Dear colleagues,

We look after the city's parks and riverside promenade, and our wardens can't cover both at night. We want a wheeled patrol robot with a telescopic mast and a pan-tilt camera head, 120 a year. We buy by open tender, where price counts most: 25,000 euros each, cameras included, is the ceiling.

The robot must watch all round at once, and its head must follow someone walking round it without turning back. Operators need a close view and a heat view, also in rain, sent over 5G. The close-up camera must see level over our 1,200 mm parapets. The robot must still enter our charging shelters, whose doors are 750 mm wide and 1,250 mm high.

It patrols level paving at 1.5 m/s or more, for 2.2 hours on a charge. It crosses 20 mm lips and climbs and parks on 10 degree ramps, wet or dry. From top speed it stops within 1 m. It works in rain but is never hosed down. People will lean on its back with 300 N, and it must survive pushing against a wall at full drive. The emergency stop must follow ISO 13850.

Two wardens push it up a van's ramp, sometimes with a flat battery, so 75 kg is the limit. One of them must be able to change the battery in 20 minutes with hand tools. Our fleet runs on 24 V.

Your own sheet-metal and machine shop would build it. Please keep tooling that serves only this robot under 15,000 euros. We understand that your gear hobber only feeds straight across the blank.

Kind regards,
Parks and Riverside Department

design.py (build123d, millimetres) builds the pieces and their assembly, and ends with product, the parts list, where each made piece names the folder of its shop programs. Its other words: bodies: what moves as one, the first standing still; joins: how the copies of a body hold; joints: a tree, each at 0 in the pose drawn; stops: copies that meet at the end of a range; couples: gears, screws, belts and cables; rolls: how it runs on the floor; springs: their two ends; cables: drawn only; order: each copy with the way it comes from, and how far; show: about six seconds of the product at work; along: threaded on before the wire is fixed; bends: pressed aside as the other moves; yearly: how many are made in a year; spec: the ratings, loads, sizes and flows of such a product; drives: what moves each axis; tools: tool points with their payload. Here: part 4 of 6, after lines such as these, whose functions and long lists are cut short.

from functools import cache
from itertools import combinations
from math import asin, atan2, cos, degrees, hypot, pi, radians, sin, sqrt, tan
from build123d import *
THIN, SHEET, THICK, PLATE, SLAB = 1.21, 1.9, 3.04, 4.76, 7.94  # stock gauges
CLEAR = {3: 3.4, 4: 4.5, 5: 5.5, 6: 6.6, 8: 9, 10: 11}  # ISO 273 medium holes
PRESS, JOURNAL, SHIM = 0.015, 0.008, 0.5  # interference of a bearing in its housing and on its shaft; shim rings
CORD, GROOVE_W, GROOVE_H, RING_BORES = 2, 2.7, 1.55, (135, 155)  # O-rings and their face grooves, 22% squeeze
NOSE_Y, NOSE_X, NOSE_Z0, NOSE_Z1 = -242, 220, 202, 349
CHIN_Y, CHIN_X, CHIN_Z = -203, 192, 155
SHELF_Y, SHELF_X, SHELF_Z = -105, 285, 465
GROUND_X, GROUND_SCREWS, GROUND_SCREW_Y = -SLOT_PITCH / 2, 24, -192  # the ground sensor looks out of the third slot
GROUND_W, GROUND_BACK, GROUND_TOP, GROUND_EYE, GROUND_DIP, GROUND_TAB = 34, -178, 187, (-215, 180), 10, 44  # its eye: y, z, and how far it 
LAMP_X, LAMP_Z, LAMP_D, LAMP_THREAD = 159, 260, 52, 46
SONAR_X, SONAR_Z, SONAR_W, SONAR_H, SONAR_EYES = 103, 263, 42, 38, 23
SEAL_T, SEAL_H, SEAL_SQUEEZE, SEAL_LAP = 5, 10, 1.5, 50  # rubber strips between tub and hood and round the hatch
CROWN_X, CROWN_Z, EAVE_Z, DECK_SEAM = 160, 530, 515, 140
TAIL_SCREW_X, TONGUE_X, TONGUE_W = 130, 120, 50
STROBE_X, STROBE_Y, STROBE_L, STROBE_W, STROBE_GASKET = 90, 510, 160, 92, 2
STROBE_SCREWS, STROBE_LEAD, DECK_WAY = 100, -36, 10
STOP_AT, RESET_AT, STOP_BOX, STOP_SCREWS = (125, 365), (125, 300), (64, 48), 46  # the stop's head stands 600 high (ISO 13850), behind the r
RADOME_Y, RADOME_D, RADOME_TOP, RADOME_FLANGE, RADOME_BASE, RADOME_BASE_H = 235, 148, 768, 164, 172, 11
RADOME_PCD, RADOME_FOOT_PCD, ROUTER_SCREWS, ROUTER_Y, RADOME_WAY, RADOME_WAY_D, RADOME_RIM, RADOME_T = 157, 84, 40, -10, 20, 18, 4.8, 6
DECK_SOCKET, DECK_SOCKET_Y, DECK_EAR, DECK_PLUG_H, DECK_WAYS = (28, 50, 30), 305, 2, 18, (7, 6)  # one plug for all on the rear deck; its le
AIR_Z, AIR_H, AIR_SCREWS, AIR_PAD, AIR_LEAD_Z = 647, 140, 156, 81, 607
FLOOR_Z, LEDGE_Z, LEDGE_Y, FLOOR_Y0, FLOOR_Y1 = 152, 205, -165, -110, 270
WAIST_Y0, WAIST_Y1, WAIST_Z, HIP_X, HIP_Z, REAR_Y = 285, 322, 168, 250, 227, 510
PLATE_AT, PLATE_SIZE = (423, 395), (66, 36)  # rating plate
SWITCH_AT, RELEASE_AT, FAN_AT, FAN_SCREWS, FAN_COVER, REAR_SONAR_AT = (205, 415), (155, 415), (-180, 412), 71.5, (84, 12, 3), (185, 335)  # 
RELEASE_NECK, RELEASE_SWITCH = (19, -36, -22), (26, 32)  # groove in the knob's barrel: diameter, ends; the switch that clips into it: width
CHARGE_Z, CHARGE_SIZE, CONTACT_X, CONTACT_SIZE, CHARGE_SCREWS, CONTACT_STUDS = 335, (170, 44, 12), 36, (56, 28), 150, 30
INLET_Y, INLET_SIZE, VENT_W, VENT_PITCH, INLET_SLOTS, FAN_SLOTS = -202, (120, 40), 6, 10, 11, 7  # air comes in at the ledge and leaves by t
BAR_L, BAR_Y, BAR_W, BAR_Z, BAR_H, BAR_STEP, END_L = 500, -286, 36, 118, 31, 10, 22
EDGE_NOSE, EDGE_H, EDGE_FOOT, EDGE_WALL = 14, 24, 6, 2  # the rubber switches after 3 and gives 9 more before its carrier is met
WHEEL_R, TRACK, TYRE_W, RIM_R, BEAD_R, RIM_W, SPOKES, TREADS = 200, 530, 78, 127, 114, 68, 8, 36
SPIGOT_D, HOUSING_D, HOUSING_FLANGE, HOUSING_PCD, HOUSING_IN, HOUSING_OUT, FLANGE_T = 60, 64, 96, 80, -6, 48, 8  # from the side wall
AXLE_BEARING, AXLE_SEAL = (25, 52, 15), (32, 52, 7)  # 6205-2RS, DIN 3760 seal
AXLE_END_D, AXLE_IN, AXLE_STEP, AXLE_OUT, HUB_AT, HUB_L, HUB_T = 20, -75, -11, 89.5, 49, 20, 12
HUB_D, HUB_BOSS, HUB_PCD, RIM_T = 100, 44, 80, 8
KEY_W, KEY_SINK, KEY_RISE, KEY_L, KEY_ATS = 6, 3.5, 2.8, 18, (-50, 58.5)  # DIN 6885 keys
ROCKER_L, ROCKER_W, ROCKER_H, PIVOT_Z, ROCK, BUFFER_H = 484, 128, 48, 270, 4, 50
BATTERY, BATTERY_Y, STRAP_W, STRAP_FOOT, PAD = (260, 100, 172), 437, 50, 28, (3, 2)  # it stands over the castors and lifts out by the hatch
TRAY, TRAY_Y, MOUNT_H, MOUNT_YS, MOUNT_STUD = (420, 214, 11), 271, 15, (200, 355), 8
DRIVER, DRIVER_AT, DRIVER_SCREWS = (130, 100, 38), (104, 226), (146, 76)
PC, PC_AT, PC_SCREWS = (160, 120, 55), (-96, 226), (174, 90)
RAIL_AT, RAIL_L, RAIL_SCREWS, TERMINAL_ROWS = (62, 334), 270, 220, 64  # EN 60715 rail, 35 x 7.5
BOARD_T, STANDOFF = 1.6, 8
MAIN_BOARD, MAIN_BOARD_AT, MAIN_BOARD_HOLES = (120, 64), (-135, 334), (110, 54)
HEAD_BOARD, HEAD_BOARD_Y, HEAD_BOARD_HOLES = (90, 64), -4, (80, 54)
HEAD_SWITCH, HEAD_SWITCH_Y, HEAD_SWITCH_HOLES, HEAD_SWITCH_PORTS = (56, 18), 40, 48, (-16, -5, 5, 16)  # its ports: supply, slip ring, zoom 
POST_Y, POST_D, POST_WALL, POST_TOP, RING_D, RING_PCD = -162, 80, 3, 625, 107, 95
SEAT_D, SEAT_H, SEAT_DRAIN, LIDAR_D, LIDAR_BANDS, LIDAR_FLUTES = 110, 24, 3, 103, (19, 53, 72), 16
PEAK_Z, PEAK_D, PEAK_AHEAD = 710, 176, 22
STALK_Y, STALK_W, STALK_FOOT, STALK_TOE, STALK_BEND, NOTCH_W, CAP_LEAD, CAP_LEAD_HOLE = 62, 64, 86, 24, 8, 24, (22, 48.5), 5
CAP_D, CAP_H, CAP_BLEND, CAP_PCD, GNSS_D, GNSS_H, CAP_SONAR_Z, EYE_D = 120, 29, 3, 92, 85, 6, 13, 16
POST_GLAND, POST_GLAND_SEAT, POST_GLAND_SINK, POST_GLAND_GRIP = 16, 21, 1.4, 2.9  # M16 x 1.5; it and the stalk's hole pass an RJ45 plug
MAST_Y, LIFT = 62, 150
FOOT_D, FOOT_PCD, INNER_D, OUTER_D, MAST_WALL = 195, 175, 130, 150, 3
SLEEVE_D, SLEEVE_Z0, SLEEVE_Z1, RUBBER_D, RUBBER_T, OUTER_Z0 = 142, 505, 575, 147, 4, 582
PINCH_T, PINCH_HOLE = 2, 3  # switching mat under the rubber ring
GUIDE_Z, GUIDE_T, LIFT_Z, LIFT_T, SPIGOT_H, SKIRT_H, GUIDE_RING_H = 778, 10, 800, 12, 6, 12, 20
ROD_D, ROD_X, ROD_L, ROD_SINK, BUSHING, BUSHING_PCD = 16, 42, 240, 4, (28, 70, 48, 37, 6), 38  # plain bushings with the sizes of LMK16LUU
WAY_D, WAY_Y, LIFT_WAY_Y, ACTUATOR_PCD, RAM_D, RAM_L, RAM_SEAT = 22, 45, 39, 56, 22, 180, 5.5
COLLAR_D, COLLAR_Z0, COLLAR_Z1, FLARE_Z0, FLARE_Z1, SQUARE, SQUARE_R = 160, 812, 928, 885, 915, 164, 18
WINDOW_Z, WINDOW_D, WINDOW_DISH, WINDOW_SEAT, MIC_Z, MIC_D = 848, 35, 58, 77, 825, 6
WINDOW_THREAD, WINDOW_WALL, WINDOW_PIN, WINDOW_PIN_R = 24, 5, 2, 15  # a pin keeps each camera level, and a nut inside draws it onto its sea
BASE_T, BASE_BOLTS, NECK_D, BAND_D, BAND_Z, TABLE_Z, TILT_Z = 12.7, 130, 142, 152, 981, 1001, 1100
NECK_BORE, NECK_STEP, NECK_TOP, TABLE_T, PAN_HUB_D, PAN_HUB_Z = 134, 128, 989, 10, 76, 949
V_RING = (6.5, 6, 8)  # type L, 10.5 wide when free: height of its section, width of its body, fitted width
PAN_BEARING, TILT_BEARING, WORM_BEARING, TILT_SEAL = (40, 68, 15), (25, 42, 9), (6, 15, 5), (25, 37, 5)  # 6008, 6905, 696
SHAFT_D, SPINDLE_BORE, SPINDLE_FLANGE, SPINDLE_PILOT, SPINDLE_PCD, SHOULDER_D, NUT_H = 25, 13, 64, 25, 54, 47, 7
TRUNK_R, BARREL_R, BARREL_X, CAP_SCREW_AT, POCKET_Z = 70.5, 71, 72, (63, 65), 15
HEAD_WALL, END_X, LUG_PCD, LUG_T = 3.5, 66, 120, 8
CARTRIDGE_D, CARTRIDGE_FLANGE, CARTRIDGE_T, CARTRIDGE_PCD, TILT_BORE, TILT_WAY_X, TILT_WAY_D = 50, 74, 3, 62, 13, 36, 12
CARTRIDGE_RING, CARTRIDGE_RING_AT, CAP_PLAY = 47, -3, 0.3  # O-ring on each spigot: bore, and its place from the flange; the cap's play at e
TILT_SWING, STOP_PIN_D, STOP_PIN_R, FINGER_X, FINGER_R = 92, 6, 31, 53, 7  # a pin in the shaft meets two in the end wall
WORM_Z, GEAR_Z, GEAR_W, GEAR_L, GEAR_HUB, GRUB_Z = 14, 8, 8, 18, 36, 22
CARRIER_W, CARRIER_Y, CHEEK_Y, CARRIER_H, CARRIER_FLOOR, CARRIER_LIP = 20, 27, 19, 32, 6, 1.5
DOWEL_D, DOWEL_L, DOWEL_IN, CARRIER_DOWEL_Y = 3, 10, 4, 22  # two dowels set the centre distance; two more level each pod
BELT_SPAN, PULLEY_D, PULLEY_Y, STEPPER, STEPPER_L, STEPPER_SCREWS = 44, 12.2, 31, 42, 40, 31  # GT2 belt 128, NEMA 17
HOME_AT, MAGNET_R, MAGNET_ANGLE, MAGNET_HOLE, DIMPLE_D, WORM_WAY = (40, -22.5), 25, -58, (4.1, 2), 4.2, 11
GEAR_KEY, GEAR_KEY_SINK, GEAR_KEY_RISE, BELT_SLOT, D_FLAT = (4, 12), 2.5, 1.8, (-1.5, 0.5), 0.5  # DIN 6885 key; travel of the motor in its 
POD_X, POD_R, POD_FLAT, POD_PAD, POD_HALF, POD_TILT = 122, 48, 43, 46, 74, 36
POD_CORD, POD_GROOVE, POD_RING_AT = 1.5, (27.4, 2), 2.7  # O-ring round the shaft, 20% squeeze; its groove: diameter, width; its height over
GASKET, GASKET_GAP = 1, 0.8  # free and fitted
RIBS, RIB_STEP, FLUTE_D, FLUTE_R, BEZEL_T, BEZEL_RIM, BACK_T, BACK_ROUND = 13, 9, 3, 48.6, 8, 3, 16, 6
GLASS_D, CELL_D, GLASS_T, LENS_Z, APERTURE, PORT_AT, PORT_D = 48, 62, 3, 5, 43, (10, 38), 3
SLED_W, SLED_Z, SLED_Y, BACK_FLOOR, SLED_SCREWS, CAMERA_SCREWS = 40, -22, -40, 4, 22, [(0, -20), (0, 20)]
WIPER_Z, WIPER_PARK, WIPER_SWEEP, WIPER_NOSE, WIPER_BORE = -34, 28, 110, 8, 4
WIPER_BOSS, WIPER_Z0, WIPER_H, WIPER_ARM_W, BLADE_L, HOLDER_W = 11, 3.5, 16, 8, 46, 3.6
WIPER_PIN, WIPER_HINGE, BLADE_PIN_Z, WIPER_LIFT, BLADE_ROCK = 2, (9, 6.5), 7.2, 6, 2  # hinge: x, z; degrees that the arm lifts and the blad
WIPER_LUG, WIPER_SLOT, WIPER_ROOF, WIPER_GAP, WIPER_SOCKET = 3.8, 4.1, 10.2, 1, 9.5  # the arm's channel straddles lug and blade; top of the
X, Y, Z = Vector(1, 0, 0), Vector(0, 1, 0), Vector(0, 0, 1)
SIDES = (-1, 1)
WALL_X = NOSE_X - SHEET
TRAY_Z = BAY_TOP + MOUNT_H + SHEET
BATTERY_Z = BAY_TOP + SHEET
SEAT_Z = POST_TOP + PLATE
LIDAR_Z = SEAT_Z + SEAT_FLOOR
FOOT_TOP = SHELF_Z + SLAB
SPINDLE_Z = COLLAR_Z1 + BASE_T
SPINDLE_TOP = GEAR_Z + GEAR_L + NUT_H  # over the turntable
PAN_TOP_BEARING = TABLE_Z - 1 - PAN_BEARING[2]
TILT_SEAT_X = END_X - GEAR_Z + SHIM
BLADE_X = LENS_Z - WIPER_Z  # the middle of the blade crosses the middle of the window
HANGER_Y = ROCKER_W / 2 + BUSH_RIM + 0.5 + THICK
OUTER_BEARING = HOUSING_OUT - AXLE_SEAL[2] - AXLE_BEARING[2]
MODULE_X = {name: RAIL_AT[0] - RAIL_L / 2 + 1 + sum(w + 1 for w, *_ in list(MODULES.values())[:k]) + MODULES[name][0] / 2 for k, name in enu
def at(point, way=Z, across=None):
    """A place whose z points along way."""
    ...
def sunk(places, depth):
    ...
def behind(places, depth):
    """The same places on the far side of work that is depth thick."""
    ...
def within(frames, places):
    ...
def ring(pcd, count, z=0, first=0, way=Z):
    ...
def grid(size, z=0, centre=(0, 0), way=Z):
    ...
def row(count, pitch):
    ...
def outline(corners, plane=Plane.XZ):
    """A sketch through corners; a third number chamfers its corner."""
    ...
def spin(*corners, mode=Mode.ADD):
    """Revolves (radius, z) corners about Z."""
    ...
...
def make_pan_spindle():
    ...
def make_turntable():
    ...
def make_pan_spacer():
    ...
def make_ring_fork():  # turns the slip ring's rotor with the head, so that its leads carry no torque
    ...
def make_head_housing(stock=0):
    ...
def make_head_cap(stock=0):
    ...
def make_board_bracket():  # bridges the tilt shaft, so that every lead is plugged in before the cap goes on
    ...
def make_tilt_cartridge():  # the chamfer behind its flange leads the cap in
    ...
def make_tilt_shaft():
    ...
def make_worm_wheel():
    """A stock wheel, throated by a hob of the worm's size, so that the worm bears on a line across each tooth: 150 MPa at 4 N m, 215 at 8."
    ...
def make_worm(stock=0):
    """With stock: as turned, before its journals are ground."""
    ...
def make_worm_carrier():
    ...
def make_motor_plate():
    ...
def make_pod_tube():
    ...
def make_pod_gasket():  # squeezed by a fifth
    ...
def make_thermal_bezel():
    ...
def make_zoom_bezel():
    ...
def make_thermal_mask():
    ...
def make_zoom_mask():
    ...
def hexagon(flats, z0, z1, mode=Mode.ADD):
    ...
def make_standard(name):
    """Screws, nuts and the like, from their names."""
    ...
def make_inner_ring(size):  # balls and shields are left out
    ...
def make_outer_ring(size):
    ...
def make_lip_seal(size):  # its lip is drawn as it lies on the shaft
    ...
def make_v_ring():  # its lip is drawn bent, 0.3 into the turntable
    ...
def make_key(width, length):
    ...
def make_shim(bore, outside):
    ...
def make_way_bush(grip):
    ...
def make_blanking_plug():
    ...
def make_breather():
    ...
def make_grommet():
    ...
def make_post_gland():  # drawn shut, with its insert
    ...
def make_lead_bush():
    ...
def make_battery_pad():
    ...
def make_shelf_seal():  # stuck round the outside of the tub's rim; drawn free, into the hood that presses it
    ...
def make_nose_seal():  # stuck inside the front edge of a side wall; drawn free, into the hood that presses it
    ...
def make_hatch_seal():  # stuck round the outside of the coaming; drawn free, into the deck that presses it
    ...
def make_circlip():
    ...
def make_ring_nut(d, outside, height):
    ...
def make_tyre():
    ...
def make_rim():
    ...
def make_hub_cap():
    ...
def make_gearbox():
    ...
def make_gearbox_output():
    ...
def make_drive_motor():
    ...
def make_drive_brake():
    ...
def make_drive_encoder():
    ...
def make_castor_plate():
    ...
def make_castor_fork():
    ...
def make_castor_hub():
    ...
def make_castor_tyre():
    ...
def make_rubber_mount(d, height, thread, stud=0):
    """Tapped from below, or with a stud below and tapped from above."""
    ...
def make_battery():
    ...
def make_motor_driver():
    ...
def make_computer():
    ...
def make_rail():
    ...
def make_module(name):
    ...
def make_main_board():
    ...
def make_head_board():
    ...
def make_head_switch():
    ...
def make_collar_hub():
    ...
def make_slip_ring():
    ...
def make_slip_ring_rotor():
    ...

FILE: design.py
def make_pinch_mat():  # slit, so that it opens round the tube while its lead is threaded
    with BuildPart() as part:
        tube(SLEEVE_D, (SLEEVE_D - INNER_D - 0.4) / 2, PINCH_T)
        block(span(1), (0, SLEEVE_D), (0, PINCH_T), mode=Mode.SUBTRACT)
    return part.part


def make_stop_box():
    with BuildPart() as part:
        block(span(STOP_BOX[0]), span(STOP_BOX[0]), (0, STOP_BOX[1]), 8)
        fillet(part.edges().group_by(Axis.Z)[-1], 3)
        drill(sunk(STOP_FEET, SHEET), 4, 9)
    return part.part


def make_stop_button():
    with BuildPart() as part:
        spin((0, 0), (15, 0), (15, 10), (11, 10), (11, 18), (20, 18), (20, 27, 3), (0, 30))
    return part.part


def make_brake_release():
    d, z0, z1 = RELEASE_NECK
    with BuildPart() as part:
        spin((0, -42), (10, -42), (10, z0), (d / 2, z0), (d / 2, z1), (10, z1), (10, -14), (11, -14), (11, 0), (14, 0), (14, 4, 1), (5, 4), (5, 22), (16, 22, 2), (16, 34, 3), (0, 34))
    return part.part


def make_release_switch():  # the knob's rod opens its contacts as soon as it is pulled
    (d, z0, z1), (width, height) = RELEASE_NECK, RELEASE_SWITCH
    with BuildPart() as part:
        rod(d + 3, z0 + 0.1, z1 - 0.1)
        block(span(width), (-height, -d / 3), (z0 + 0.1, z1 - 0.1), 2)
        rod(d + 0.05, z0, z1, mode=Mode.SUBTRACT)
        block(span(d - 1), (0, d), (z0, z1), mode=Mode.SUBTRACT)
    return part.part


def make_deck_socket():
    width, length, height = DECK_SOCKET
    ears = within([DECK_INLET.inverse() * RADOME], SOCKET_FEET)
    with BuildPart() as part:
        block(span(width), span(length), (-height, 0), 3)
        block(span(RADOME_FOOT_PCD - 10), (ears[0].position.Y + 6, 6 - length / 2), (-DECK_EAR, 0))
        block(span(14), span(14), (-DECK_EAR, 0), places=[Pos(ear.position.X, ear.position.Y, 0) for ear in ears])
        drill(ears, CLEAR[5], DECK_EAR)
        block(span(width - 4), span(length - 4), (-height, 8 - height), 2, mode=Mode.SUBTRACT)
    return part.part


def make_deck_plug():
    width, length, height = DECK_SOCKET
    with BuildPart() as part:
        block(span(width), span(length), (-height - DECK_PLUG_H, -height), 3)
        block(span(width - 4.2), span(length - 4.2), (-height, 7.5 - height), 2)
    return part.part


def make_main_switch():
    with BuildPart() as part:
        spin((0, -42), (10, -42), (10, -14), (11, -14), (11, 0), (22, 0), (22, 6, 1), (0, 6))
        block(span(10), span(38), (6, 22), 3)
    return part.part


def make_power_button():
    with BuildPart() as part:
        spin((0, -32), (9, -32), (9, -12), (11, -12), (11, 0), (15, 0), (15, 1), (12, 2.5), (9, 2.5), (9, 1), (8, 1), (8, 2), (0, 2))
    return part.part


def make_whip():
    with BuildPart() as part:
        spin((0, -12), (8, -12), (8, 0), (20, 0), (20, 5), (14, 10), (5, 13), (4, 30), (1.5, 34), (1.5, 125), (2.5, 126), (2.5, 132), (0, 133))
    return part.part


def make_fan():
    with BuildPart() as part:
        block(span(80), span(80), (-25, 0), 5)
        rod(76, -25, -3, mode=Mode.SUBTRACT)
        rod(30, -23, -3)
        block((10, 36), span(1.2), span(20), places=[Rot(0, 0, k * 360 / 7) * Pos(0, 0, -13) * Rot(35, 0, 0) for k in range(7)])
        drill([Rot(0, 0, 90 * k) * Pos(24, 0, 0) for k in range(4)], 24, 3)
        drill(grid((FAN_SCREWS, FAN_SCREWS)), CLEAR[4], 25)
    return part.part


def make_fan_cover():
    size, depth, seat = FAN_COVER
    with BuildPart() as part:
        block(span(size), span(size), (0, depth), 5)
        block(span(60), span(70), (0, 4), mode=Mode.SUBTRACT)  # room of the filter mat
        block(span(58), span(4), (-10, 10), places=[Pos(0, y, depth - 4) * Rot(-35, 0, 0) for y in row(FAN_SLOTS - 1, VENT_PITCH)], mode=Mode.SUBTRACT)  # louvres that slope down and out
        drill(grid((FAN_SCREWS, FAN_SCREWS), seat), CLEAR[4], seat)
        drill(grid((FAN_SCREWS, FAN_SCREWS), seat), 8.2, 0, depth)
    return part.part


def make_inlet_filter():
    with BuildPart() as part:
        block(span(INLET_SIZE[0]), span(INLET_SIZE[1]), (0, 8), 4)
    return part.part


def make_lamp():
    with BuildPart() as part:
        spin((0, -28), (18, -28), (20, -12), (LAMP_THREAD / 2, -12), (LAMP_THREAD / 2, 0), (LAMP_D / 2, 0), (LAMP_D / 2, 2.5, 1), (23, 2.5), (23, -1), (0, -1))
        with Locations(*ring(36, 12, -1), *ring(19, 6, -1)):
            Cone(3.2, 1.6, 3, align=(Align.CENTER, Align.CENTER, Align.MIN))
        spin((0, -1), (5.5, -1), (5.5, 2.5, 1.5), (0, 2.5))
    return part.part

def make_sonar():
    eyes = [Pos(s * SONAR_EYES / 2, -7, 0) for s in SIDES]
    with BuildPart() as part:
        block(span(SONAR_W + 9), span(SONAR_H + 9), (0, 2), 11)
        block(span(SONAR_W), span(SONAR_H), (-20, 0), 4)
        for s in SIDES:  # a barb above and below
            extrude(outline([(s * SONAR_H / 2, -SHEET - 0.2), (s * (SONAR_H / 2 + 0.7), -SHEET - 0.2), (s * SONAR_H / 2, -7)], Plane.YZ), 6, dir=X, both=True)
        rod(20, 0, 40, [p * Pos(0, 0, -6) * Rot(-18, 0, 0) for p in eyes], Mode.SUBTRACT)  # scoops, so that it looks up a little
        block(span(18), (0, 21), (0.6, 2), 6, places=eyes, mode=Mode.SUBTRACT)
        rod(EYE_D, -1, 2.5, [p * Pos(0, 0, -6) * Rot(-18, 0, 0) for p in eyes])
    return part.part


def make_ground_sensor():
    floor, (upper, lower) = CHIN_Z + SHEET, ((GROUND_LENS * Pos(0, s * 7, 0)).position for s in (1, -1))
    corners = [(GROUND_BACK, floor), (CHIN_Y + 4, floor), (lower.Y, lower.Z), (upper.Y, upper.Z), (GROUND_BACK, GROUND_TOP)]
    with BuildPart() as part:
        extrude(outline(corners, Plane.YZ.offset(GROUND_X)), GROUND_W / 2, dir=X, both=True)
        for x, d in ((-4, 9), (5, 5)):  # lens and emitter
            rod(d, 0, 1, [GROUND_LENS * Pos(x, 0, 0)])
        drill(sunk(GROUND_FEET, SHEET), 4, 9)
    return part.part


def make_edge_carrier():
    half, back = BAR_H / 2 - SHEET - 0.3, BAR_W - SHEET
    with BuildPart() as part:
        extrude(outline([(0, half), (back, half, 2), (back, -half, 2), (0, -half)], Plane.YZ), BAR_L / 2 - END_L - 0.3, dir=X, both=True)
        block(span(BAR_L), (0, EDGE_FOOT), span(EDGE_H), mode=Mode.SUBTRACT)
        block(span(BAR_L), (EDGE_FOOT + 1.5, back - 12), span(EDGE_H - 1), mode=Mode.SUBTRACT)
        drill([at((p.position.X, back, 0), Y) for p in BAR_SCREWS], 5, 11)
    return part.part


def make_safety_edge():
    """The rubber, whose switching chamber lies wholly ahead of the carrier."""
    with BuildPart() as part:
        with BuildSketch(Plane.YZ):
            Ellipse(EDGE_NOSE, EDGE_H / 2)
            Ellipse(EDGE_NOSE - EDGE_WALL, EDGE_H / 2 - EDGE_WALL, mode=Mode.SUBTRACT)
            Rectangle(EDGE_NOSE, EDGE_H, align=(Align.MIN, Align.CENTER), mode=Mode.SUBTRACT)
            Rectangle(EDGE_FOOT, EDGE_H, align=(Align.MIN, Align.CENTER))
        extrude(amount=BAR_L / 2 - END_L - 0.3, both=True)
    return part.part


def make_strobe_gasket():
    with BuildPart() as part:
        block(span(STROBE_L + 4), span(STROBE_W + 4), (0, STROBE_GASKET), 14)
        drill(sunk(STROBE_FEET, SHEET), CLEAR[4], STROBE_GASKET)
        drill([Pos(0, STROBE_LEAD, STROBE_GASKET)], DECK_WAY, STROBE_GASKET)
    return part.part


def make_strobe_base():
    with BuildPart() as part:
        with BuildSketch(Plane.XY.offset(STROBE_GASKET)):
            RectangleRounded(STROBE_L, STROBE_W, 12)
        extrude(amount=13 - STROBE_GASKET, taper=12)
        drill(sunk(STROBE_FEET, SHEET + STROBE_GASKET), 4, 9)
    return part.part


def make_strobe_lens():
    with BuildPart() as part:
        block(span(STROBE_L - 12), span(STROBE_W - 12), (13, 26), 12)
        fillet(part.edges().group_by(Axis.Z)[-1], 10)
    return part.part


def make_lidar_band(k):
    """The lidar's base, window and top."""
    z0, z1 = (0, *LIDAR_BANDS)[k:k + 2]
    with BuildPart() as part:
        r = LIDAR_D / 2 - 2 * (k == 1)
        spin((0, z0), (r, z0, 0.6), (r, z1, 0.6), (0, z1))
        if k == 0:
            drill([at((0, 0, 0), -Z)], 6.35, 10)
            drill(LIDAR_DOWELS, 4.1, 0, 5.6)
        if k == 2:
            rod(12, z0 + 7, z1, ring(LIDAR_D + 7, LIDAR_FLUTES), Mode.SUBTRACT)
    return part.part


def make_tripod_screw():
    with BuildPart() as part:
        spin((0, -12.7), (3.175, -12.7, 0.6), (3.175, 0), (4.75, 0), (4.75, 6.35, 0.6), (0, 6.35))
        hexagon(4.76, 3, 6.35, Mode.SUBTRACT)
    return part.part


def make_disc(d, height):
    with BuildPart() as part:
        spin((0, 0), (d / 2, 0, 0.3), (d / 2, height, 0.3), (0, height))
    return part.part


def make_window_cell():
    with BuildPart() as part:
        spin((GLASS_D / 2, 0), (CELL_D / 2, 0), (CELL_D / 2, GLASS_T + 0.5, 0.3), (GLASS_D / 2, GLASS_T + 0.5, 0.3))
    return part.part


def make_transducer():
    with BuildPart() as part:
        spin((0, -11), (EYE_D / 2, -11), (EYE_D / 2, 0), (6.5, 0), (6.5, -0.8), (5.5, -0.8), (5.5, 0), (0, 0))
    return part.part


def make_router():
    with BuildPart() as part:
        block(span(96), span(36, ROUTER_Y), (0, 130), 4)
        rod(9, 130, 210, [Pos(x, ROUTER_Y, 0) for x in (-36, -12, 12, 36)])  # antennas
        drill(ROUTER_FEET, 4, 8)
    return part.part


def make_air_sensor():
    with BuildPart() as part:
        block(span(60), (0, 66), span(AIR_H), 6)
        block(span(18), (0, 2), span(AIR_SCREWS + 14), 4, Axis.Y)
        block(span(40), (63, 66), span(4), places=[Pos(0, 0, z) for z in range(-50, 1, 10)], mode=Mode.SUBTRACT)
        drill([at((0, 2, s * AIR_SCREWS / 2), Y) for s in SIDES], CLEAR[4], 2)
    return part.part


def make_actuator():
    top, floor = GUIDE_Z + GUIDE_T + 2 - FOOT_TOP, LIFT_Z - RAM_L - FOOT_TOP
    with BuildPart() as part:
        spin((0, 0), (33, 0), (33, 10), (22, 10), (22, 125, 2), (17, 125), (17, top, 1), (RAM_D / 2 + 0.05, top), (RAM_D / 2 + 0.05, floor + 10 + LIFT), (14, floor + 10 + LIFT), (14, floor), (0, floor))
        drill(ACTUATOR_SCREWS, 5, 10)
    return part.part


def make_actuator_ram():
    with BuildPart() as part:
        spin((0, -RAM_L), (13.95, -RAM_L), (13.95, 10 - RAM_L), (RAM_D / 2, 10 - RAM_L), (RAM_D / 2, 0, 0.5), (0, 0))
        drill([Location()], 8, 16)
    return part.part


def make_bushing():
    d, length, flange, flats, t = BUSHING
    with BuildPart() as part:
        spin((ROD_D / 2 + 0.02, t - length), (d / 2 - 0.02, t - length, 0.5), (d / 2 - 0.02, 0), (flange / 2, 0), (flange / 2, t), (ROD_D / 2 + 0.02, t))
        block(span(flats), span(flats), (-length, t), mode=Mode.INTERSECT)
        drill(ring(BUSHING_PCD, 4, t, 45), CLEAR[4], t)
    return part.part


def make_collar_module(*face, pin=False):
    """A flush camera or speaker; face is its front, from the bezel inward."""
    with BuildPart() as part:
        spin((0, -26), (11, -26), (11, -14), (WINDOW_THREAD / 2, -14), (WINDOW_THREAD / 2, 0), (WINDOW_D / 2, 0), (WINDOW_D / 2, 2.4, 0.5), *face)
        if pin:
            rod(WINDOW_PIN, -3, 0, [CAMERA_PIN])
    return part.part


def make_stepper():
    with BuildPart() as part:
        extrude(outline([(a * STEPPER / 2, b * STEPPER / 2, 4) for a, b in ((-1, -1), (1, -1), (1, 1), (-1, 1))], Plane.XY), STEPPER_L, dir=-Z)
        rod(22, 0, 2)
        spin((0, -37), (2.55, -37), (2.55, -32.1), (11.2, -32.1), (11.2, -7.9), (2.55, -7.9), (2.55, 2), (0, 2), mode=Mode.SUBTRACT)
        drill(grid((STEPPER_SCREWS, STEPPER_SCREWS)), 3, 4.5)
    return part.part


def make_stepper_rotor():
    with BuildPart() as part:
        spin((0, -36.5), (2.49, -36.5), (2.49, -32), (11, -32), (11, -8), (2.49, -8), (2.49, 18, 0.3), (0, 18))
        block((2.5 - D_FLAT, 4), span(8), (3, 18), mode=Mode.SUBTRACT)
    return part.part


def make_pulley():
    with BuildPart() as part:
        spin((2.5, 0), (8, 0), (8, 7), (PULLEY_D / 2, 7), (PULLEY_D / 2, 14), (8, 14), (8, 15), (2.5, 15))
        rod(1.2, 7, 14, ring(PULLEY_D - 0.3, 20), Mode.SUBTRACT)
        drill([at((8, 0, 3.5), X)], 3, 7)
    return part.part


def make_belt():  # its teeth are left out
    with BuildPart() as part:
        with BuildSketch():
            with Locations((0, BELT_SPAN / 2)):
                SlotCenterToCenter(BELT_SPAN, PULLEY_D + 1.6, rotation=90)
                SlotCenterToCenter(BELT_SPAN, PULLEY_D, rotation=90, mode=Mode.SUBTRACT)
        extrude(amount=6)
    return part.part


def make_home_sensor():
    with BuildPart() as part:
        block((11, HOME_AT[0] + 5), span(7, HOME_AT[1]), (0, 5))
        block((11, 17), span(5, HOME_AT[1]), (WORM_Z + GEAR_W / 2 + 2 - CARRIER_H, 0))
        drill([Pos(*HOME_AT, 5)], CLEAR[3], 5)
    return part.part


def make_pod_camera(width, front, lens):
    """A camera block on the sled, with its lens and its encoder board's case."""
    with BuildPart() as part:
        block(span(width), (front, 30), (SLED_Z, LENS_Z + width / 2 + 2), 3, Axis.Y)
        block(span(38), (30, 56), (SLED_Z + 4, 20))
        rod(lens, -front, POD_HALF - 1, [at((0, 0, LENS_Z), -Y)])
        drill(sunk(CAMERA_FEET, THICK), 3, 6)
    return part.part


def make_wiper_motor():
    with BuildPart() as part:
        spin((0, -34), (8, -34), (8, 0), (4, 0), (4, 4.8), (2.05, 4.8), (2.05, -4), (4.1, -4), (4.1, -7.2), (0, -7.2))
    return part.part


def make_wiper_shaft():
    with BuildPart() as part:
        spin((0, -7.1), (4, -7.1), (4, -4.1), (1.99, -4.1), (1.99, BEZEL_T + WIPER_SOCKET, 0.3), (0, BEZEL_T + WIPER_SOCKET))
        block((-4, D_FLAT - WIPER_BORE / 2), span(8), (WIPER_Z0, WIPER_H), places=[PARKED], mode=Mode.SUBTRACT)
    return part.part


def make_wiper_seal():
    with BuildPart() as part:
        spin((3, 0), (WIPER_BOSS / 2 + 0.5, 0), (WIPER_BOSS / 2 + 0.5, WIPER_Z0 - 0.5, 0.8), (WIPER_BORE / 2 - 0.01, WIPER_Z0 - 0.5), (WIPER_BORE / 2 - 0.01, WIPER_Z0 - 1.5), (3, WIPER_Z0 - 2))
    return part.part


def make_blade_holder():
    x0, x1 = span(BLADE_L, BLADE_X)
    with BuildPart() as part:
        extrude(outline([(x0, 3), (x1, 3), (x1, 5.5), (BLADE_X + 2, BLADE_PIN_Z + 2), (BLADE_X - 2, BLADE_PIN_Z + 2), (x0, 5.5)]), HOLDER_W / 2, dir=Y, both=True)
        block((x0, x1), span(2), (3, 4.5), mode=Mode.SUBTRACT)
        drill([BLADE_PIN], WIPER_PIN + 0.05, HOLDER_W, HOLDER_W)
    return part.part


def make_wiper_blade():  # its lip flips over on a thin neck, and is drawn 0.1 into the glass
    half = [(1, 4.5), (1, 3), (0.2, 3), (0.2, 2.2), (1, 2.2), (0.2, -0.1)]
    with BuildPart() as part:
        extrude(outline(half + [(-y, z) for y, z in half[::-1]], Plane.YZ.offset(BLADE_X)), BLADE_L / 2, dir=X, both=True)
    return part.part


# ---------------------------------------------------------------- assembly
def up(frames, z):
    return [f * Pos(0, 0, z) for f in frames]


def mast(z, places=(Location(),)):
    return within([MAST * Pos(0, 0, z)], places)


SEAT = POST * Pos(0, 0, SEAT_Z)
CAP = POST * Pos(0, 0, PEAK_Z + THICK)
WHEELS = up(AXLES, TRACK / 2 - NOSE_X)
AXLE_SEATS = within(AXLES, [Pos(0, 0, z) for z in (HOUSING_IN, OUTER_BEARING)])
PAN_SEATS = mast(PAN_HUB_Z) + mast(PAN_TOP_BEARING)
TILT_SEATS = up(within([HEAD], CARTRIDGES), TILT_SEAT_X - BARREL_X)
GEARS = [DRIVES[0], TILTED * TILT_DRIVE]
POD_FRONTS, POD_REARS = within(PODS, [POD_FRONT]), within(PODS, [POD_REAR])
PANEL_NUTS = behind([RELEASE, SWITCH, BUTTON, RESET], SHEET)
CONTACT_SCREWS = within(within([CHARGER], CONTACTS), STUDS)
MAIN_BOARD_PLACE = Pos(*MAIN_BOARD_AT, TRAY_Z - SHEET + STANDOFF)
HEAD_BOARD_PLACE, HEAD_SWITCH_PLACE = (HEAD * BRACKET * Pos(0, y, HEAD_BOARD_Z) for y in (HEAD_BOARD_Y, HEAD_SWITCH_Y))
MODULE_PLACES = {name: Pos(x, RAIL_AT[1], TRAY_Z) for name, x in MODULE_X.items()}
COLLAR_HUB_PLACE = MAST * Pos(0, 0, LIFT_Z + LIFT_T + 2)
SLIP = DRIVES[0] * Pos(0, 0, SPINDLE_TOP)
POST_INLET = POST * Pos(0, 0, SHELF_Z + PLATE) * at(GLAND.position, Y, X)
TILT_SHAFT = GEARS[1] * Pos(0, 0, END_X)

HARDWARE = {  # name: standard, places
    "Floor nut": ("CLINCH M5", FLOOR_NUTS),
    "Driver nut": ("CLINCH M5", behind(DRIVER_FEET, 3 + SHEET)),
    "Wall nut": ("CLINCH M5", behind(HOOD_SCREWS, 2 * SHEET) + behind(within([CHARGER], BLOCK_SCREWS), CHARGE_SIZE[2] - 6 + SHEET)),
    "Bridge nut": ("CLINCH M6", behind(mast(SHELF_Z, FOOT_BOLTS), SLAB + SHEET + THICK)),
    "Lug nut": ("CLINCH M5", behind(within(LUGS, [LUG_SCREW]), 2 * SHEET)),
    "Hood nut": ("CLINCH M4", behind(TAB_SCREWS, 2 * SHEET)),
    "Stay nut": ("CLINCH M4", behind(ARM_FEET, 2 * THICK + SHEET)),
    "Box nut": ("CLINCH M5", behind(POST_SCREWS, PLATE + SHEET)),
    "Tray nut": ("CLINCH M4", behind(PC_FEET, 2 + SHEET) + behind(RAIL_FEET, 1 + SHEET)),
    "Standoff": ("STANDOFF M3x8", sunk(MAIN_BOARD_FEET, STANDOFF + BOARD_T)),
    "Housing screw": ("ISO4762 M6x25", within(AXLES, HOUSING_SCREWS)),
    "Hub washer": ("ISO7089 M16", up(AXLES, HUB_AT + HUB_L)),
    "Hub nut": ("DIN985 M16x1.5", up(AXLES, HUB_AT + HUB_L + 3)),
    "Wheel bolt": ("ISO4762 M8x20", within(AXLES, WHEEL_BOLTS)),
    "Castor bolt": ("ISO4017 M10x25", CASTOR_SCREWS),
    "Castor nut": ("ISO10511 M10", behind(CASTOR_SCREWS, 4 + PLATE)),
    "Buffer screw": ("ISO7380 M6x12", BUFFER_SCREWS),
    "Pivot nut": ("ISO10511 M12", behind([PIVOT], HANGER_Y)),
    "Driver screw": ("ISO7380 M5x10", DRIVER_FEET),
    "Strap screw": ("ISO7380 M5x8", within([STRAP], STRAP_FEET)),
    "Mount screw": ("ISO7380 M5x8", MOUNT_TOPS),
    "Tray screw": ("ISO7380 M4x8", PC_FEET + RAIL_FEET),
    "Board screw": ("ISO7380 M3x6", MAIN_BOARD_FEET),
    "Fan screw": ("ISO7380 M4x40", up(FAN_HOLES, FAN_COVER[2])),
    "Fan nut": ("ISO10511 M4", behind(FAN_HOLES, SHEET + 25)),
    "Block screw": ("ISO4762 M5x12", within([CHARGER], BLOCK_SCREWS)),
    "Contact screw": ("ISO10642 M5x25", CONTACT_SCREWS),
    "Contact nut": ("ISO10511 M5", behind(CONTACT_SCREWS, PLATE + CHARGE_SIZE[2] - 2)),
    "Hood screw": ("ISO7380 M5x10", HOOD_SCREWS + within(NOSE_LUGS, [LUG_SCREW])),
    "Deck screw": ("ISO7380 M5x10", within(DECK_LUGS + TAIL_LUGS, [LUG_SCREW])),
    "Brow screw": ("ISO4762 M4x8", TAB_SCREWS),
    "Arm screw": ("ISO7380 M4x12", ARM_FEET),
    "Bar screw": ("ISO7380 M5x12", BAR_SCREWS),
    "End insert": ("INSERT M4x6", within(BAR_ENDS, [at((-END_L / 2, BAR_W - SHEET, 0), Y)])),
    "End screw": ("ISO7380 M4x8", within(BAR_ENDS, [at((-END_L / 2, BAR_W, 0), Y)])),
    "Post screw": ("ISO4762 M5x10", POST_SCREWS),
    "Spigot screw": ("ISO10642 M3x10", within([POST * Pos(0, 0, POST_TOP)], SPIGOT_SCREWS)),
    "Seat screw": ("ISO7380 M5x10", within([SEAT], SEAT_SCREWS[2:])),
    "Stalk screw": ("ISO4762 M5x14", within([SEAT], STALK_FEET)),
    "Lidar dowel": ("ISO2338 4x10", within([SEAT], LIDAR_DOWELS)),
    "Cap insert": ("INSERT M4x6", sunk(within([CAP], CAP_FEET), THICK)),
    "Peak screw": ("ISO10642 M4x10", within([CAP], CAP_FEET)),
    "Gland": ("GLAND M12", [GROUND_GLAND, EDGE_GLAND]),
    "Ground sensor screw": ("ISO4762 M4x8", GROUND_FEET),
    "Strobe screw": ("ISO7380 M4x10", within(STROBES, STROBE_FEET)),
    "Stop screw": ("ISO7380 M4x10", within([STOP], STOP_FEET)),
    "Router screw": ("ISO4762 M4x16", within([RADOME], ROUTER_FEET)),
    "Radome foot screw": ("ISO7380 M5x12", within([RADOME], SOCKET_FEET + RADOME_FEET[2:])),
    "Radome screw": ("ISO4762 M3x10", within([RADOME], RADOME_SCREWS)),
    "Radome insert": ("INSERT M4x6", sunk(within([RADOME], AIR_FEET), 2)),
    "Air sensor screw": ("ISO7380 M4x8", within([RADOME], AIR_FEET)),
    "Mast bolt": ("ISO4762 M6x20", mast(SHELF_Z, FOOT_BOLTS)),
    "Actuator screw": ("ISO4762 M5x16", mast(SHELF_Z, ACTUATOR_SCREWS)),
    "Guide screw": ("ISO10642 M3x10", mast(GUIDE_Z, GUIDE_SCREWS)),
    "Bushing screw": ("ISO4762 M4x16", mast(GUIDE_Z, BUSHING_SCREWS)),
    "Rod screw": ("ISO4762 M8x25", mast(LIFT_Z + LIFT_T + 2, RODS)),
    "Ram screw": ("ISO4762 M8x20", mast(LIFT_Z + RAM_SEAT)),
    "Collar hub screw": ("ISO4762 M3x10", within([COLLAR_HUB_PLACE], COLLAR_HUB_FEET)),
    "Collar screw": ("ISO4762 M5x16", mast(COLLAR_Z0, COLLAR_SCREWS)),
    "Head bolt": ("ISO4762 M6x25", mast(COLLAR_Z1, HEAD_BOLTS)),
    "Spindle screw": ("ISO4762 M4x20", mast(SPINDLE_Z, SPINDLE_SCREWS)),
    "Slip ring grub": ("ISO4026 M3x4", up(mast(TABLE_Z, [SLIP_GRUB]), 4)),
    "Fork screw": ("ISO7380 M3x6", [DRIVES[0] * FORK_SCREW]),
    "Trunk screw": ("ISO4762 M4x16", mast(TABLE_Z, TRUNK_SCREWS)),
    "Pan carrier screw": ("ISO7380 M4x16", up(within(DRIVES[:1], CARRIER_FEET), TABLE_T)),
    "Tilt carrier screw": ("ISO7380 M4x12", up(within(DRIVES[1:], CARRIER_FEET), BARREL_X - END_X)),
    "Carrier dowel": (f"ISO2338 {DOWEL_D}x{DOWEL_L}", sunk(within(DRIVES, CARRIER_DOWELS), DOWEL_IN)),
    "Plate screw": ("ISO4762 M3x10", within(DRIVES, PLATE_FEET)),
    "Stepper screw": ("ISO4762 M3x6", within(DRIVES, STEPPER_FEET)),
    "Pulley grub": ("ISO4026 M3x5", within(within(DRIVES, PULLEYS), [at((7.5 - D_FLAT, 0, 3.5), X)])),
    "Wheel grub": ("ISO4026 M4x6", up(within(GEARS, [GRUB]), 6)),
    "Home magnet": ("MAGNET 4x2", sunk(within(GEARS, [MAGNET]), 2)),
    "Sensor screw": ("ISO4762 M3x10", within(DRIVES, [Pos(*HOME_AT, CARRIER_H + 5)])),
    "Cartridge screw": ("ISO10642 M3x8", within(within([HEAD], CARTRIDGES), CARTRIDGE_SCREWS)),
    "Cap screw": ("ISO4762 M4x25", within([HEAD], CAP_SCREWS)),
    "Stop pin": (f"ISO2338 {STOP_PIN_D}x22", sunk(within([HEAD], STOP_PINS), 22)),
    "Stop finger": (f"ISO2338 {STOP_PIN_D}x28", [TILT_SHAFT * FINGER]),
    "Pod dowel": (f"ISO2338 {DOWEL_D}x{DOWEL_L}", sunk(within([TILT_SHAFT], SHAFT_DOWELS), DOWEL_L - DOWEL_IN)),
    "Bracket screw": ("ISO7380 M3x8", within([HEAD * BRACKET], BRACKET_FEET)),
    "Head standoff": ("STANDOFF M3x8", sunk(within([HEAD * BRACKET], HEAD_BOARD_FEET), STANDOFF + BOARD_T)),
    "Head board screw": ("ISO7380 M3x6", within([HEAD * BRACKET], HEAD_BOARD_FEET)),
    "Pod screw": ("ISO4762 M3x12", within(POD_TUBES, POD_SCREWS)),
    "Bezel screw": ("ISO10642 M3x12", within(POD_FRONTS, BEZEL_SCREWS)),
    "Back screw": ("ISO4762 M3x16", within(POD_REARS, BACK_SCREWS)),
    "Sled nut": ("CLINCH M3", behind(within(POD_REARS, SLED_FEET), BACK_FLOOR + THICK)),
    "Sled screw": ("ISO7380 M3x10", within(POD_REARS, SLED_FEET)),
    "Camera screw": ("ISO7380 M3x8", within(PODS, CAMERA_FEET)),
    "Shield screw": ("ISO7380 M3x6", within(PODS[:1], SHIELD_FEET[0]) + within(PODS[1:], SHIELD_FEET[1])),
    "Wiper grub": ("ISO4026 M3x4", [WIPER_ARM * WIPER_GRUB]),
    "Wiper pin": (f"ISO8750 {WIPER_PIN}x{WIPER_ARM_W}", sunk(within([WIPER_ARM], [ARM_PIN, BLADE_PIN]), WIPER_ARM_W / 2)),
    "Pod O-ring": (f"ORING {SHAFT_D}x{POD_CORD}", within(POD_TUBES, [POD_RING])),
    "Cartridge O-ring": (f"ORING {CARTRIDGE_RING}x{CORD}", up(within([HEAD], CARTRIDGES), CARTRIDGE_RING_AT)),
    "Mast O-ring": (f"ORING {RING_BORES[0]}x{CORD}", sunk(mast(SHELF_Z, [at((0, 0, 0), -Z)]) + mast(COLLAR_Z0) + mast(TABLE_Z), GROOVE_H - CORD / 2)),
    "Collar O-ring": (f"ORING {RING_BORES[1]}x{CORD}", sunk(mast(COLLAR_Z1), GROOVE_H - CORD / 2)),
}


def copies(piece, places):
    return [place * piece for place in places]


def hardware(name):
    return copies(make_standard(HARDWARE[name][0]), HARDWARE[name][1])


if __name__ == "__main__":
    here = Location()
    assembly = Compound(children=[
        here * make_floor(),  # Floor-1
        here * make_left_wall(),  # Left wall-1
        here * make_right_wall(),  # Right wall-1
        here * make_rear_wall(),  # Rear wall-1
        *copies(make_axle_plate(), [at((s * WALL_X, 0, WHEEL_R), X * -s, Y * -s) for s in SIDES]),  # Axle plate
        here * make_mast_bridge(),  # Mast bridge-1
        here * make_rocker_hanger(),  # Rocker hanger-1

        here * make_left_stay(),  # Left stay-1
        here * make_right_stay(),  # Right stay-1
        here * make_battery_tray(),  # Battery tray-1
        at((-HIP_X, *PLATE_AT), -X, -Y) * make_rating_plate(),  # Rating plate-1
        here * make_shelf_seal(),  # Shelf seal-1
        *copies(make_nose_seal(), [Pos(s * (WALL_X - SEAL_T / 2), 0, 0) for s in SIDES]),  # Nose seal
        here * make_hood(),  # Hood-1
        here * make_lidar_box(),  # Lidar box-1
        *copies(make_lug(), LUGS),  # Lug
        *copies(make_coaming(), [HATCH, HATCH * Rot(0, 0, 180)]),  # Coaming
        HATCH * make_hatch_seal(),  # Hatch seal-1
        here * make_front_deck(),  # Front deck-1
        here * make_brow(),  # Brow-1
        here * make_rear_deck(),  # Rear deck-1
        here * make_tail(),  # Tail-1
        *copies(make_deck_tongue(), [Pos(s * TONGUE_X, DECK_SEAM, CROWN_Z - SHEET) for s in SIDES]),  # Deck tongue
        here * make_bumper_channel(),  # Bumper channel-1
        *copies(make_bumper_end(), BAR_ENDS),  # Bumper end
        here * make_left_arm(),  # Left arm-1
        here * make_right_arm(),  # Right arm-1
        Pos(0, BAR_Y, BAR_Z) * make_edge_carrier(),  # Edge carrier-1
        Pos(0, BAR_Y, BAR_Z) * make_safety_edge(),  # Safety edge-1
        *copies(make_lamp(), LAMPS),  # Lamp
        *copies(make_ring_nut(LAMP_THREAD, 54, 6), behind(LAMPS, SHEET)),  # Lamp nut
        *copies(make_sonar(), FRONT_SONARS + REAR_SONARS),  # Sonar
        here * make_ground_sensor(),  # Ground sensor-1
        *copies(make_gearbox(), AXLES),  # Gearbox
        *copies(make_gearbox_output(), AXLES),  # Gearbox output
        *copies(make_drive_motor(), AXLES),  # Drive motor
        *copies(make_drive_brake(), AXLES),  # Drive brake
        *copies(make_drive_encoder(), AXLES),  # Drive encoder
        *copies(make_axle_housing(), AXLES),  # Axle housing
        *copies(make_inner_ring(AXLE_BEARING), AXLE_SEATS),  # Axle inner ring
        *copies(make_outer_ring(AXLE_BEARING), AXLE_SEATS),  # Axle outer ring
        *copies(make_lip_seal(AXLE_SEAL), up(AXLES, HOUSING_OUT - AXLE_SEAL[2])),  # Axle seal
        *copies(make_stub_axle(), AXLES),  # Stub axle
        *copies(make_circlip(), up(AXLES, HOUSING_IN - 1.25)),  # Circlip
        *copies(make_key(KEY_W, KEY_L), within(AXLES, KEYS)),  # Key
        *copies(make_wheel_hub(), up(AXLES, HUB_AT)),  # Wheel hub
        *copies(make_rim(), WHEELS),  # Rim
        *copies(make_tyre(), WHEELS),  # Tyre
        *copies(make_hub_cap(), up(AXLES, HUB_AT + HUB_T + RIM_T + 1)),  # Hub cap
        here * make_rocker(),  # Rocker-1
        PIVOT * make_pivot_tube(),  # Pivot tube-1
        *copies(make_pivot_bush(), BUSHES),  # Pivot bush
        PIVOT * make_pivot_pin(),  # Pivot pin-1
        *copies(make_rubber_mount(25, BUFFER_H, 6), behind(BUFFER_SCREWS, PLATE)),  # Buffer
        *copies(make_castor_plate(), CASTORS),  # Castor plate
        *copies(make_castor_fork(), CASTORS),  # Castor fork
        *copies(make_castor_hub(), CASTOR_AXLES),  # Castor hub
        *copies(make_castor_tyre(), CASTOR_AXLES),  # Castor tyre
        Pos(0, BATTERY_Y, BATTERY_Z) * make_battery(),  # Battery-1
        STRAP * make_battery_strap(),  # Battery strap-1
        STRAP * Pos(0, 0, SHEET + BATTERY[2] + PAD[1]) * make_battery_pad(),  # Battery pad-1
        Pos(*DRIVER_AT, TRAY_Z) * make_motor_driver(),  # Motor driver-1
        *copies(make_rubber_mount(18, MOUNT_H, 5, MOUNT_STUD), sunk(MOUNT_TOPS, SHEET + MOUNT_H)),  # Tray mount
        here * make_electronics_tray(),  # Electronics tray-1
        Pos(*PC_AT, TRAY_Z) * make_computer(),  # Computer-1
        Pos(*RAIL_AT, TRAY_Z) * make_rail(),  # Rail-1
        MODULE_PLACES["Fuse holder"] * make_module("Fuse holder"),  # Fuse holder-1
        MODULE_PLACES["Contactor"] * make_module("Contactor"),  # Contactor-1
        MODULE_PLACES["Control fuse"] * make_module("Control fuse"),  # Control fuse-1
        MODULE_PLACES["Converter"] * make_module("Converter"),  # Converter-1
        MODULE_PLACES["Power relay"] * make_module("Power relay"),  # Power relay-1
        MODULE_PLACES["Ethernet switch"] * make_module("Ethernet switch"),  # Ethernet switch-1
        MODULE_PLACES["Branch fuses"] * make_module("Branch fuses"),  # Branch fuses-1
        MODULE_PLACES["Safety relay"] * make_module("Safety relay"),  # Safety relay-1
        MODULE_PLACES["Edge relay"] * make_module("Edge relay"),  # Edge relay-1
        MODULE_PLACES["Mast terminals"] * make_module("Mast terminals"),  # Mast terminals-1
        MAIN_BOARD_PLACE * make_main_board(),  # Main board-1
        STOP * make_stop_box(),  # Stop box-1
        STOP * Pos(0, 0, STOP_BOX[1]) * make_stop_button(),  # Stop button-1
        RESET * make_power_button(),  # Reset button-1
        RELEASE * make_brake_release(),  # Brake release-1
        RELEASE * make_release_switch(),  # Release switch-1
        SWITCH * make_main_switch(),  # Main switch-1
        BUTTON * make_power_button(),  # Power button-1
        *copies(make_ring_nut(22, 29, 6), PANEL_NUTS),  # Panel nut
        FAN * Pos(0, 0, -SHEET) * make_fan(),  # Fan-1
        at(FAN.position, Y, -X) * make_fan_cover(),  # Fan cover-1
        at((0, INLET_Y, LEDGE_Z), -Z, X) * make_inlet_filter(),  # Inlet filter-1
        CHARGER * make_charge_block(),  # Charge block-1
        *copies(make_charge_contact(), within([CHARGER], CONTACTS)),  # Charge contact
        *copies(make_strobe_gasket(), STROBES),  # Strobe gasket
        *copies(make_strobe_base(), STROBES),  # Strobe base
        STROBES[0] * make_strobe_lens(),  # Blue lens-1
        STROBES[1] * make_strobe_lens(),  # Red lens-1
        WHIP * make_whip(),  # Whip antenna-1
        *copies(make_ring_nut(16, 22, 5), behind([WHIP], SHEET)),  # Antenna nut
        RADOME * make_radome_base(),  # Radome base-1
        RADOME * Pos(0, 0, RADOME_BASE_H) * make_router(),  # Router-1
        RADOME * make_radome(),  # Radome-1
        RADOME * make_radome_flange(),  # Radome flange-1
        RADOME * make_radome_lid(),  # Radome lid-1
        RADOME * make_radome_pad(),  # Radome pad-1
        *copies(make_breather(), [RADOME * BREATHER, *within(POD_REARS, [POD_VENT])]),  # Breather
        DECK_INLET * make_deck_socket(),  # Deck socket-1
        DECK_INLET * make_deck_plug(),  # Deck plug-1
        Pos(0, RADOME_Y + AIR_PAD, AIR_Z) * make_air_sensor(),  # Air sensor-1
        POST * Pos(0, 0, SHELF_Z) * make_post_ring(),  # Post ring-1
        POST * Pos(0, 0, POST_TOP) * make_post_spigot(),  # Post spigot-1
        POST * Pos(0, 0, SHELF_Z + PLATE) * make_post_tube(),  # Post tube-1
        *copies(make_ring_nut(12, 17, 4), behind(HARDWARE["Gland"][1], SHEET)),  # Gland nut
        POST_INLET * make_post_gland(),  # Post gland-1
        *copies(make_ring_nut(POST_GLAND, POST_GLAND_SEAT, 4), behind([POST_INLET], POST_GLAND_GRIP)),  # Post gland nut
        SEAT * make_lidar_seat(),  # Lidar seat-1
        POST * Pos(0, 0, LIDAR_Z) * make_lidar_band(0),  # Lidar base-1
        POST * Pos(0, 0, LIDAR_Z) * make_lidar_band(1),  # Lidar window-1
        POST * Pos(0, 0, LIDAR_Z) * make_lidar_band(2),  # Lidar top-1
        SEAT * Rot(180, 0, 0) * make_tripod_screw(),  # Lidar screw-1
        SEAT * make_peak(),  # Peak-1
        SEAT * LEAD_WAY * make_grommet(),  # Grommet-1
        CAP * Pos(*CAP_LEAD, 0) * make_lead_bush(),  # Lead bush-1
        CAP * make_lidar_cap(),  # Lidar cap-1
        CAP * Pos(0, 0, CAP_H - GNSS_H) * make_disc(GNSS_D, GNSS_H),  # Satellite antenna-1
        *copies(make_transducer(), within([CAP], CAP_EYES)),  # Transducer
        *copies(make_mast_flange(), mast(SHELF_Z)),  # Mast flange
        *copies(make_inner_tube(), mast(FOOT_TOP)),  # Inner tube
        *copies(make_mast_sleeve(), mast(SLEEVE_Z0)),  # Mast sleeve
        *copies(make_pinch_mat(), mast(SLEEVE_Z1)),  # Pinch mat
        *copies(make_buffer_ring(), mast(SLEEVE_Z1 + PINCH_T)),  # Buffer ring
        *copies(make_guide_plate(), mast(GUIDE_Z)),  # Guide plate
        *copies(make_way_bush(SLAB), mast(SHELF_Z, [at((0, s * WAY_Y, 0), -Z) for s in SIDES])),  # Flange bush
        MAST * Pos(0, WAY_Y, GUIDE_Z + GUIDE_T) * make_way_bush(GUIDE_T - SPIGOT_H + SKIRT_H),  # Guide bush-1
        *copies(make_bushing(), mast(GUIDE_Z + GUIDE_T, RODS)),  # Bushing
        *copies(make_actuator(), mast(FOOT_TOP)),  # Lift actuator
        *copies(make_actuator_ram(), mast(LIFT_Z)),  # Lift ram
        *copies(make_outer_tube(), mast(OUTER_Z0)),  # Outer tube
        *copies(make_guide_ring(), mast(OUTER_Z0)),  # Guide ring
        *copies(make_lift_plate(), mast(LIFT_Z)),  # Lift plate
        *copies(make_guide_rod(), mast(LIFT_Z + ROD_SINK, RODS)),  # Guide rod
        *copies(make_collar(), mast(COLLAR_Z0)),  # Collar
        *copies(make_collar_module((13, 2.4), (13, 1.4), (6, 1.4), (5, 2.6), (0, 3), pin=True), mast(COLLAR_Z0, WINDOWS[::2])),  # Ring camera
        *copies(make_collar_module((12, 2.4), (6, -2), (4, 0), (0, 1)), mast(COLLAR_Z0, WINDOWS[1::2])),  # Speaker
        *copies(make_ring_nut(WINDOW_THREAD, 31, 4), behind(mast(COLLAR_Z0, WINDOWS), WINDOW_WALL)),  # Window nut
        COLLAR_HUB_PLACE * make_collar_hub(),  # Collar hub-1
        *copies(make_disc(MIC_D, 6), sunk(mast(COLLAR_Z0, [MIC]), 6.5)),  # Microphone
        *copies(make_head_plate(), mast(COLLAR_Z1)),  # Head plate
        *copies(make_neck(), mast(SPINDLE_Z)),  # Neck
        *copies(make_bearing_spacer(), mast(PAN_HUB_Z + PAN_BEARING[2])),  # Bearing spacer
        *copies(make_v_ring(), mast(TABLE_Z - TABLE_T - V_RING[2])),  # V-ring
        *copies(make_pan_spindle(), mast(SPINDLE_Z)),  # Pan spindle
        *copies(make_inner_ring(PAN_BEARING), PAN_SEATS),  # Pan inner ring
        *copies(make_outer_ring(PAN_BEARING), PAN_SEATS),  # Pan outer ring
        *copies(make_turntable(), mast(TABLE_Z)),  # Turntable
        *copies(make_pan_spacer(), mast(TABLE_Z - 1)),  # Pan spacer
        *copies(make_ring_nut(SHAFT_D, 38, NUT_H), mast(TABLE_Z + GEAR_Z + GEAR_L)),  # Spindle nut
        SLIP * make_slip_ring(),  # Slip ring-1
        SLIP * make_slip_ring_rotor(),  # Slip ring rotor-1
        DRIVES[0] * make_ring_fork(),  # Ring fork-1
        *copies(make_worm_wheel(), GEARS),  # Worm wheel
        *copies(make_key(*GEAR_KEY), within(GEARS, [GEAR_KEYWAY])),  # Wheel key
        GEARS[1] * Pos(0, 0, GEAR_Z - SHIM) * make_shim(SHAFT_D + 0.1, 30),  # Tilt shim-1
        *copies(make_shim(WORM_BEARING[0] + 0.1, 8), up(within(DRIVES, WORM_SEATS[1:]), -SHIM)),  # Worm shim
        *copies(make_worm(), within(DRIVES, [WORM])),  # Worm
        *copies(make_inner_ring(WORM_BEARING), within(DRIVES, WORM_SEATS)),  # Worm inner ring
        *copies(make_outer_ring(WORM_BEARING), within(DRIVES, WORM_SEATS)),  # Worm outer ring
        *copies(make_worm_carrier(), DRIVES),  # Worm carrier
        *copies(make_motor_plate(), DRIVES),  # Motor plate
        *copies(make_stepper(), up(within(DRIVES, [ROTOR]), CARRIER_Y)),  # Stepper
        *copies(make_stepper_rotor(), up(within(DRIVES, [ROTOR]), CARRIER_Y)),  # Stepper rotor
        *copies(make_pulley(), within(DRIVES, PULLEYS)),  # Pulley
        *copies(make_belt(), up(within(DRIVES, PULLEYS[:1]), 7.5)),  # Belt
        *copies(make_home_sensor(), up(DRIVES, CARRIER_H)),  # Home sensor
        HEAD * make_head_housing(),  # Head housing-1
        HEAD * make_head_cap(),  # Head cap-1
        HEAD * BRACKET * make_board_bracket(),  # Board bracket-1
        HEAD_BOARD_PLACE * make_head_board(),  # Head board-1
        HEAD_SWITCH_PLACE * make_head_switch(),  # Head switch-1
        *copies(make_tilt_cartridge(), within([HEAD], CARTRIDGES)),  # Tilt cartridge
        *copies(make_inner_ring(TILT_BEARING), TILT_SEATS),  # Tilt inner ring
        *copies(make_outer_ring(TILT_BEARING), TILT_SEATS),  # Tilt outer ring
        *copies(make_lip_seal(TILT_SEAL), up(within([HEAD], CARTRIDGES), CARTRIDGE_T - TILT_SEAL[2])),  # Tilt seal
        TILT_SHAFT * make_tilt_shaft(),  # Tilt shaft-1
        *copies(make_pod_tube(), POD_TUBES),  # Pod tube
        *copies(make_pod_gasket(), sunk(within(PODS, [POD_FRONT, POD_REAR]), (GASKET + GASKET_GAP) / 2)),  # Pod gasket
        *copies(make_blanking_plug(), within(POD_TUBES, [at((POD_PAD, 0, 0), X)])),  # Blanking plug
        POD_FRONTS[0] * make_zoom_bezel(),  # Zoom bezel-1
        POD_FRONTS[1] * make_thermal_bezel(),  # Thermal bezel-1
        POD_FRONTS[0] * Pos(0, 0, BEZEL_T - GLASS_T) * make_zoom_mask(),  # Zoom mask-1
        POD_FRONTS[1] * Pos(0, 0, BEZEL_T - GLASS_T) * make_thermal_mask(),  # Thermal mask-1
        POD_FRONTS[0] * Pos(0, LENS_Z, BEZEL_T - GLASS_T) * make_disc(GLASS_D, GLASS_T),  # Zoom window-1
